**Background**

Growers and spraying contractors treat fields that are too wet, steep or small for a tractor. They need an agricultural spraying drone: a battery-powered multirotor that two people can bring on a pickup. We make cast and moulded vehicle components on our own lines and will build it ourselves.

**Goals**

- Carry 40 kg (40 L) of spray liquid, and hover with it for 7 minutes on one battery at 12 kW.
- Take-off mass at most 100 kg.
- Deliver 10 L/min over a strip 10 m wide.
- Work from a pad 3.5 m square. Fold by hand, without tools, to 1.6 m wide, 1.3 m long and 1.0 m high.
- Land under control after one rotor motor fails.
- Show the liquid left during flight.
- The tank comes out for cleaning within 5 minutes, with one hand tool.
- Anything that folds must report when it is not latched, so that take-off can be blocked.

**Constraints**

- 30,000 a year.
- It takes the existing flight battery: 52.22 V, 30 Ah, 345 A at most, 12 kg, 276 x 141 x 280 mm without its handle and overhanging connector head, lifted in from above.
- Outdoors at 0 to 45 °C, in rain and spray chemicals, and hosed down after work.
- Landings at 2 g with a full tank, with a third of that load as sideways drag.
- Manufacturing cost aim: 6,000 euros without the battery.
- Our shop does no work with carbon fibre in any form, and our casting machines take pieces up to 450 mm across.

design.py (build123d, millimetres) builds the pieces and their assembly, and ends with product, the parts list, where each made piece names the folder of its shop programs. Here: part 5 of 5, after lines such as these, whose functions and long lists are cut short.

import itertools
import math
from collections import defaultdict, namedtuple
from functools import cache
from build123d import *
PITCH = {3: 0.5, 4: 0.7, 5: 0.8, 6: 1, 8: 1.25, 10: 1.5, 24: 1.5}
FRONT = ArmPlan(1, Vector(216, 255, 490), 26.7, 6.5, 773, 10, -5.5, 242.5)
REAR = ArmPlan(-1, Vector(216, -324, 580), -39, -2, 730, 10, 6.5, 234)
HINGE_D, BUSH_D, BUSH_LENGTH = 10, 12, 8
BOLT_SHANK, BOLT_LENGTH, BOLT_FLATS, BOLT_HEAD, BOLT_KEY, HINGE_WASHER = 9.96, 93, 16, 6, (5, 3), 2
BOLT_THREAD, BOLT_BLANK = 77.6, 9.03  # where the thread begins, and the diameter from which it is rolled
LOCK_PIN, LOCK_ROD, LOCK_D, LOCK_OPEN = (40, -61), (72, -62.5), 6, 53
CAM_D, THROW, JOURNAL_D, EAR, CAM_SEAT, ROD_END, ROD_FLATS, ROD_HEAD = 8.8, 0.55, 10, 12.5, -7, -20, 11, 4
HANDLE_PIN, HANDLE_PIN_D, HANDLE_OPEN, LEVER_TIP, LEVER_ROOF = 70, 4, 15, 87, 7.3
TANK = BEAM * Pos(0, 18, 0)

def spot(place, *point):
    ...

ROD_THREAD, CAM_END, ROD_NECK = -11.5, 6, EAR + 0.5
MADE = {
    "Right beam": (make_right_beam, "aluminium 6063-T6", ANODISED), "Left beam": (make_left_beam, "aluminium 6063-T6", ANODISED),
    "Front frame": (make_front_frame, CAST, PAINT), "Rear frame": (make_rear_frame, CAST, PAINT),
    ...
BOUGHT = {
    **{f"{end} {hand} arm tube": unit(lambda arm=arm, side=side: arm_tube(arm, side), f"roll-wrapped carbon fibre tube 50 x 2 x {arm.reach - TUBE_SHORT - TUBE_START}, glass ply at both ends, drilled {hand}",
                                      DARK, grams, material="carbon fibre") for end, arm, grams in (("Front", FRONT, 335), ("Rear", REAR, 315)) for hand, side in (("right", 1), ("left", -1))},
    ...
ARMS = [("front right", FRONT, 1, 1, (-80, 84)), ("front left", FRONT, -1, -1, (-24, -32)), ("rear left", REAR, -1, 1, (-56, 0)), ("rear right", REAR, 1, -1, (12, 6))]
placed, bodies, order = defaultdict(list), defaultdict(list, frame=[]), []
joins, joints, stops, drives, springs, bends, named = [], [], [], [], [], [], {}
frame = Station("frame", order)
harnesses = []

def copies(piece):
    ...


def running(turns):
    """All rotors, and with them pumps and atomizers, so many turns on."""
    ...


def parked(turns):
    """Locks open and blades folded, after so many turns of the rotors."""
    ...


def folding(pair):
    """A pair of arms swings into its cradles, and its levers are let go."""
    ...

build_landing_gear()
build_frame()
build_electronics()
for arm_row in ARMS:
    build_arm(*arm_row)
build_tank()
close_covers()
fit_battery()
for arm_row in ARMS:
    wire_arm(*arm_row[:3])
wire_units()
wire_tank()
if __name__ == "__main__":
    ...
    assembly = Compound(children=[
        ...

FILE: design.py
        *copies("Power board potting"),  # Power board potting
        *copies("Screw M3x8, thread lock"),  # Screw M3x8, thread lock
        *copies("Screw M3x12, thread lock"),  # Screw M3x12, thread lock
        *copies("Nose tray"),  # Nose tray
        *copies("Screw M5x10, thread lock"),  # Screw M5x10, thread lock
        *copies("Tie holder"),  # Tie holder
        *copies("Power lid"),  # Power lid
        *copies("Positioning antenna"),  # Positioning antenna
        *copies("Battery catch"),  # Battery catch
        *copies("Connector seal"),  # Connector seal
        *copies("Lamp rail"),  # Lamp rail
        *copies("Camera gimbal"),  # Camera gimbal
        *copies("Pilot camera"),  # Pilot camera
        *copies("Stereo camera"),  # Stereo camera
        *copies("Floodlamp"),  # Floodlamp
        *copies("Floodlamp lens"),  # Floodlamp lens
        *copies("Distribution board"),  # Distribution board
        *copies("Avionics module"),  # Avionics module
        *copies("Radio module"),  # Radio module
        *copies("Spray module"),  # Spray module
        *copies("Distribution board potting"),  # Distribution board potting
        *copies("Terminal cap"),  # Terminal cap
        *copies("Root socket"),  # Root socket
        *copies("Hinge bush"),  # Hinge bush
        *copies("Lock rod"),  # Lock rod
        *copies("Nut M6"),  # Nut M6
        *copies("Front right arm tube"),  # Front right arm tube
        *copies("Lock sensor"),  # Lock sensor
        *copies("Front arm grommet"),  # Front arm grommet
        *copies("Motor mount"),  # Motor mount
        *copies("Mount grommet"),  # Mount grommet
        *copies("Tube rivet"),  # Tube rivet
        *copies("Motor base"),  # Motor base
        *copies("Upper axle"),  # Upper axle
        *copies("Motor stator"),  # Motor stator
        *copies("Screw M5x12, thread lock"),  # Screw M5x12, thread lock
        *copies("Rotor cap"),  # Rotor cap
        *copies("Motor magnet ring"),  # Motor magnet ring
        *copies("Bearing outer ring"),  # Bearing outer ring
        *copies("Bearing inner ring"),  # Bearing inner ring
        *copies("Fan plate"),  # Fan plate
        *copies("Circlip"),  # Circlip
        *copies("Lower axle"),  # Lower axle
        *copies("Controller case"),  # Controller case
        *copies("Thermal pad"),  # Thermal pad
        *copies("Controller board"),  # Controller board
        *copies("Controller header"),  # Controller header
        *copies("Screw M3x6, thread lock"),  # Screw M3x6, thread lock
        *copies("Controller lid"),  # Controller lid
        *copies("Red lamp lens"),  # Red lamp lens
        *copies("Supply plug"),  # Supply plug
        *copies("Motor plug"),  # Motor plug
        *copies("Controller guard"),  # Controller guard
        *copies("Blade spacer"),  # Blade spacer
        *copies("Blade washer"),  # Blade washer
        *copies("CCW blade core"),  # CCW blade core
        *copies("CCW propeller blade"),  # CCW propeller blade
        *copies("Blade cushion"),  # Blade cushion
        *copies("Upper blade clamp"),  # Upper blade clamp
        *copies("Blade bolt, thread lock"),  # Blade bolt, thread lock
        *copies("CW blade core"),  # CW blade core
        *copies("CW propeller blade"),  # CW propeller blade
        *copies("Lower blade clamp"),  # Lower blade clamp
        *copies("Link antenna"),  # Link antenna
        *copies("Antenna set screw"),  # Antenna set screw
        *copies("Hinge bolt"),  # Hinge bolt
        *copies("Hinge washer"),  # Hinge washer
        *copies("Nut M10"),  # Nut M10
        *copies("Lock handle"),  # Lock handle
        *copies("Lock lever"),  # Lock lever
        *copies("Catch spring"),  # Catch spring
        *copies("Lock spring"),  # Lock spring
        *copies("Lock pin"),  # Lock pin
        *copies("Handle pin"),  # Handle pin
        *copies("Front left arm tube"),  # Front left arm tube
        *copies("Rear left arm tube"),  # Rear left arm tube
        *copies("Rear arm grommet"),  # Rear arm grommet
        *copies("Green lamp lens"),  # Green lamp lens
        *copies("Atomizer can"),  # Atomizer can
        *copies("Drip valve"),  # Drip valve
        *copies("Valve circlip"),  # Valve circlip
        *copies("Atomizer motor"),  # Atomizer motor
        *copies("Atomizer motor bell"),  # Atomizer motor bell
        *copies("Atomizer plug"),  # Atomizer plug
        *copies("Spray disc"),  # Spray disc
        *copies("Upper disc"),  # Upper disc
        *copies("Stalk back"),  # Stalk back
        *copies("Stalk shell"),  # Stalk shell
        *copies("Tapping screw 2.9x9.5"),  # Tapping screw 2.9x9.5
        *copies("Rear right arm tube"),  # Rear right arm tube
        *copies("Tank"),  # Tank
        *copies("Pump manifold"),  # Pump manifold
        *copies("Tank shoe"),  # Tank shoe
        *copies("Tank boss"),  # Tank boss
        *copies("Tank lug"),  # Tank lug
        *copies("Port gasket"),  # Port gasket
        *copies("Right pump"),  # Right pump
        *copies("Right pump impeller"),  # Right pump impeller
        *copies("Right pump union"),  # Right pump union
        *copies("Left pump"),  # Left pump
        *copies("Left pump impeller"),  # Left pump impeller
        *copies("Left pump union"),  # Left pump union
        *copies("Pump hood"),  # Pump hood
        *copies("Flow meter"),  # Flow meter
        *copies("Screw M4x8, nylon patch"),  # Screw M4x8, nylon patch
        *copies("Screw M4x10, nylon patch"),  # Screw M4x10, nylon patch
        *copies("Tapping screw 3.9x13"),  # Tapping screw 3.9x13
        *copies("Strainer"),  # Strainer
        *copies("Strainer O-ring"),  # Strainer O-ring
        *copies("Tank lid"),  # Tank lid
        *copies("Lid gasket"),  # Lid gasket
        *copies("Vent valve"),  # Vent valve
        *copies("Screw M6x40, nylon patch"),  # Screw M6x40, nylon patch
        *copies("Right pod cover"),  # Right pod cover
        *copies("Left pod cover"),  # Left pod cover
        *copies("Radar plate"),  # Radar plate
        *copies("Radar base"),  # Radar base
        *copies("Radar dome"),  # Radar dome
        *copies("Lower nose cover"),  # Lower nose cover
        *copies("Screw M3x8, nylon patch"),  # Screw M3x8, nylon patch
        *copies("Upper nose cover"),  # Upper nose cover
        *copies("Nose grille"),  # Nose grille
        *copies("Lower tail cover"),  # Lower tail cover
        *copies("Rear radar"),  # Rear radar
        *copies("Upper tail cover"),  # Upper tail cover
        *copies("Battery"),  # Battery
    ])

    pieces = {name: {"folder": make.__name__.removeprefix("make_"), "material": material, "finish": finish} for name, (make, material, finish) in MADE.items()}
    pieces["Lock rod"]["threads"] = [{"male": True, "d": LOCK_D, "pitch": PITCH[LOCK_D], "from": (0, 0, ROD_THREAD), "to": (0, 0, ROD_END)}]
    pieces["Hinge bolt"]["threads"] = [{"male": True, "d": HINGE_D, "pitch": PITCH[HINGE_D], "from": (0, 0, -BOLT_THREAD), "to": (0, 0, -BOLT_LENGTH)}]
    pieces |= {name: entry for name, (_, entry) in BOUGHT.items()}

    product = {
        "name": "Agricultural spraying drone, coaxial multirotor",
        "yearly": 30000,
        "pieces": pieces,
        "bodies": bodies,
        "joins": joins,
        "joints": sorted(joints, key=lambda joint: (joint["on"] != "frame") + ("blade" in joint["name"])),
        "stops": stops,
        "springs": springs,
        "bends": bends,
        "drives": drives,
        "harnesses": harnesses,
        "order": order,
        "balances": True,
        "tools": [{"on": "Tank-1", "at": spot(TANK, 0, 60, -20), "payload_kg": 40}],
        "carries": [{"on": ["Tank-1"], "newtons": 400}],
        "show": [{"light": True, "seconds": 0.2}, {"move": running(1) | {"camera tilt": -70}, "seconds": 1},
                 {"move": running(5) | {"camera tilt": 0}, "seconds": 3, "steady": True},
                 {"move": {f"{name} catch": HANDLE_OPEN for name, *_ in ARMS}, "seconds": 0.2}, {"move": parked(5), "seconds": 1}, *folding(FRONT), *folding(REAR)],
        # with the battery and an empty tank; watts and hours are those of hovering with a full one
        "spec": {"grams": 50000, "volts": 52.22, "watts": 12000, "run_hours": 0.117, "use": "aircraft, outdoor, wet", "celsius": [0, 45], "rpm": 1950},
    }
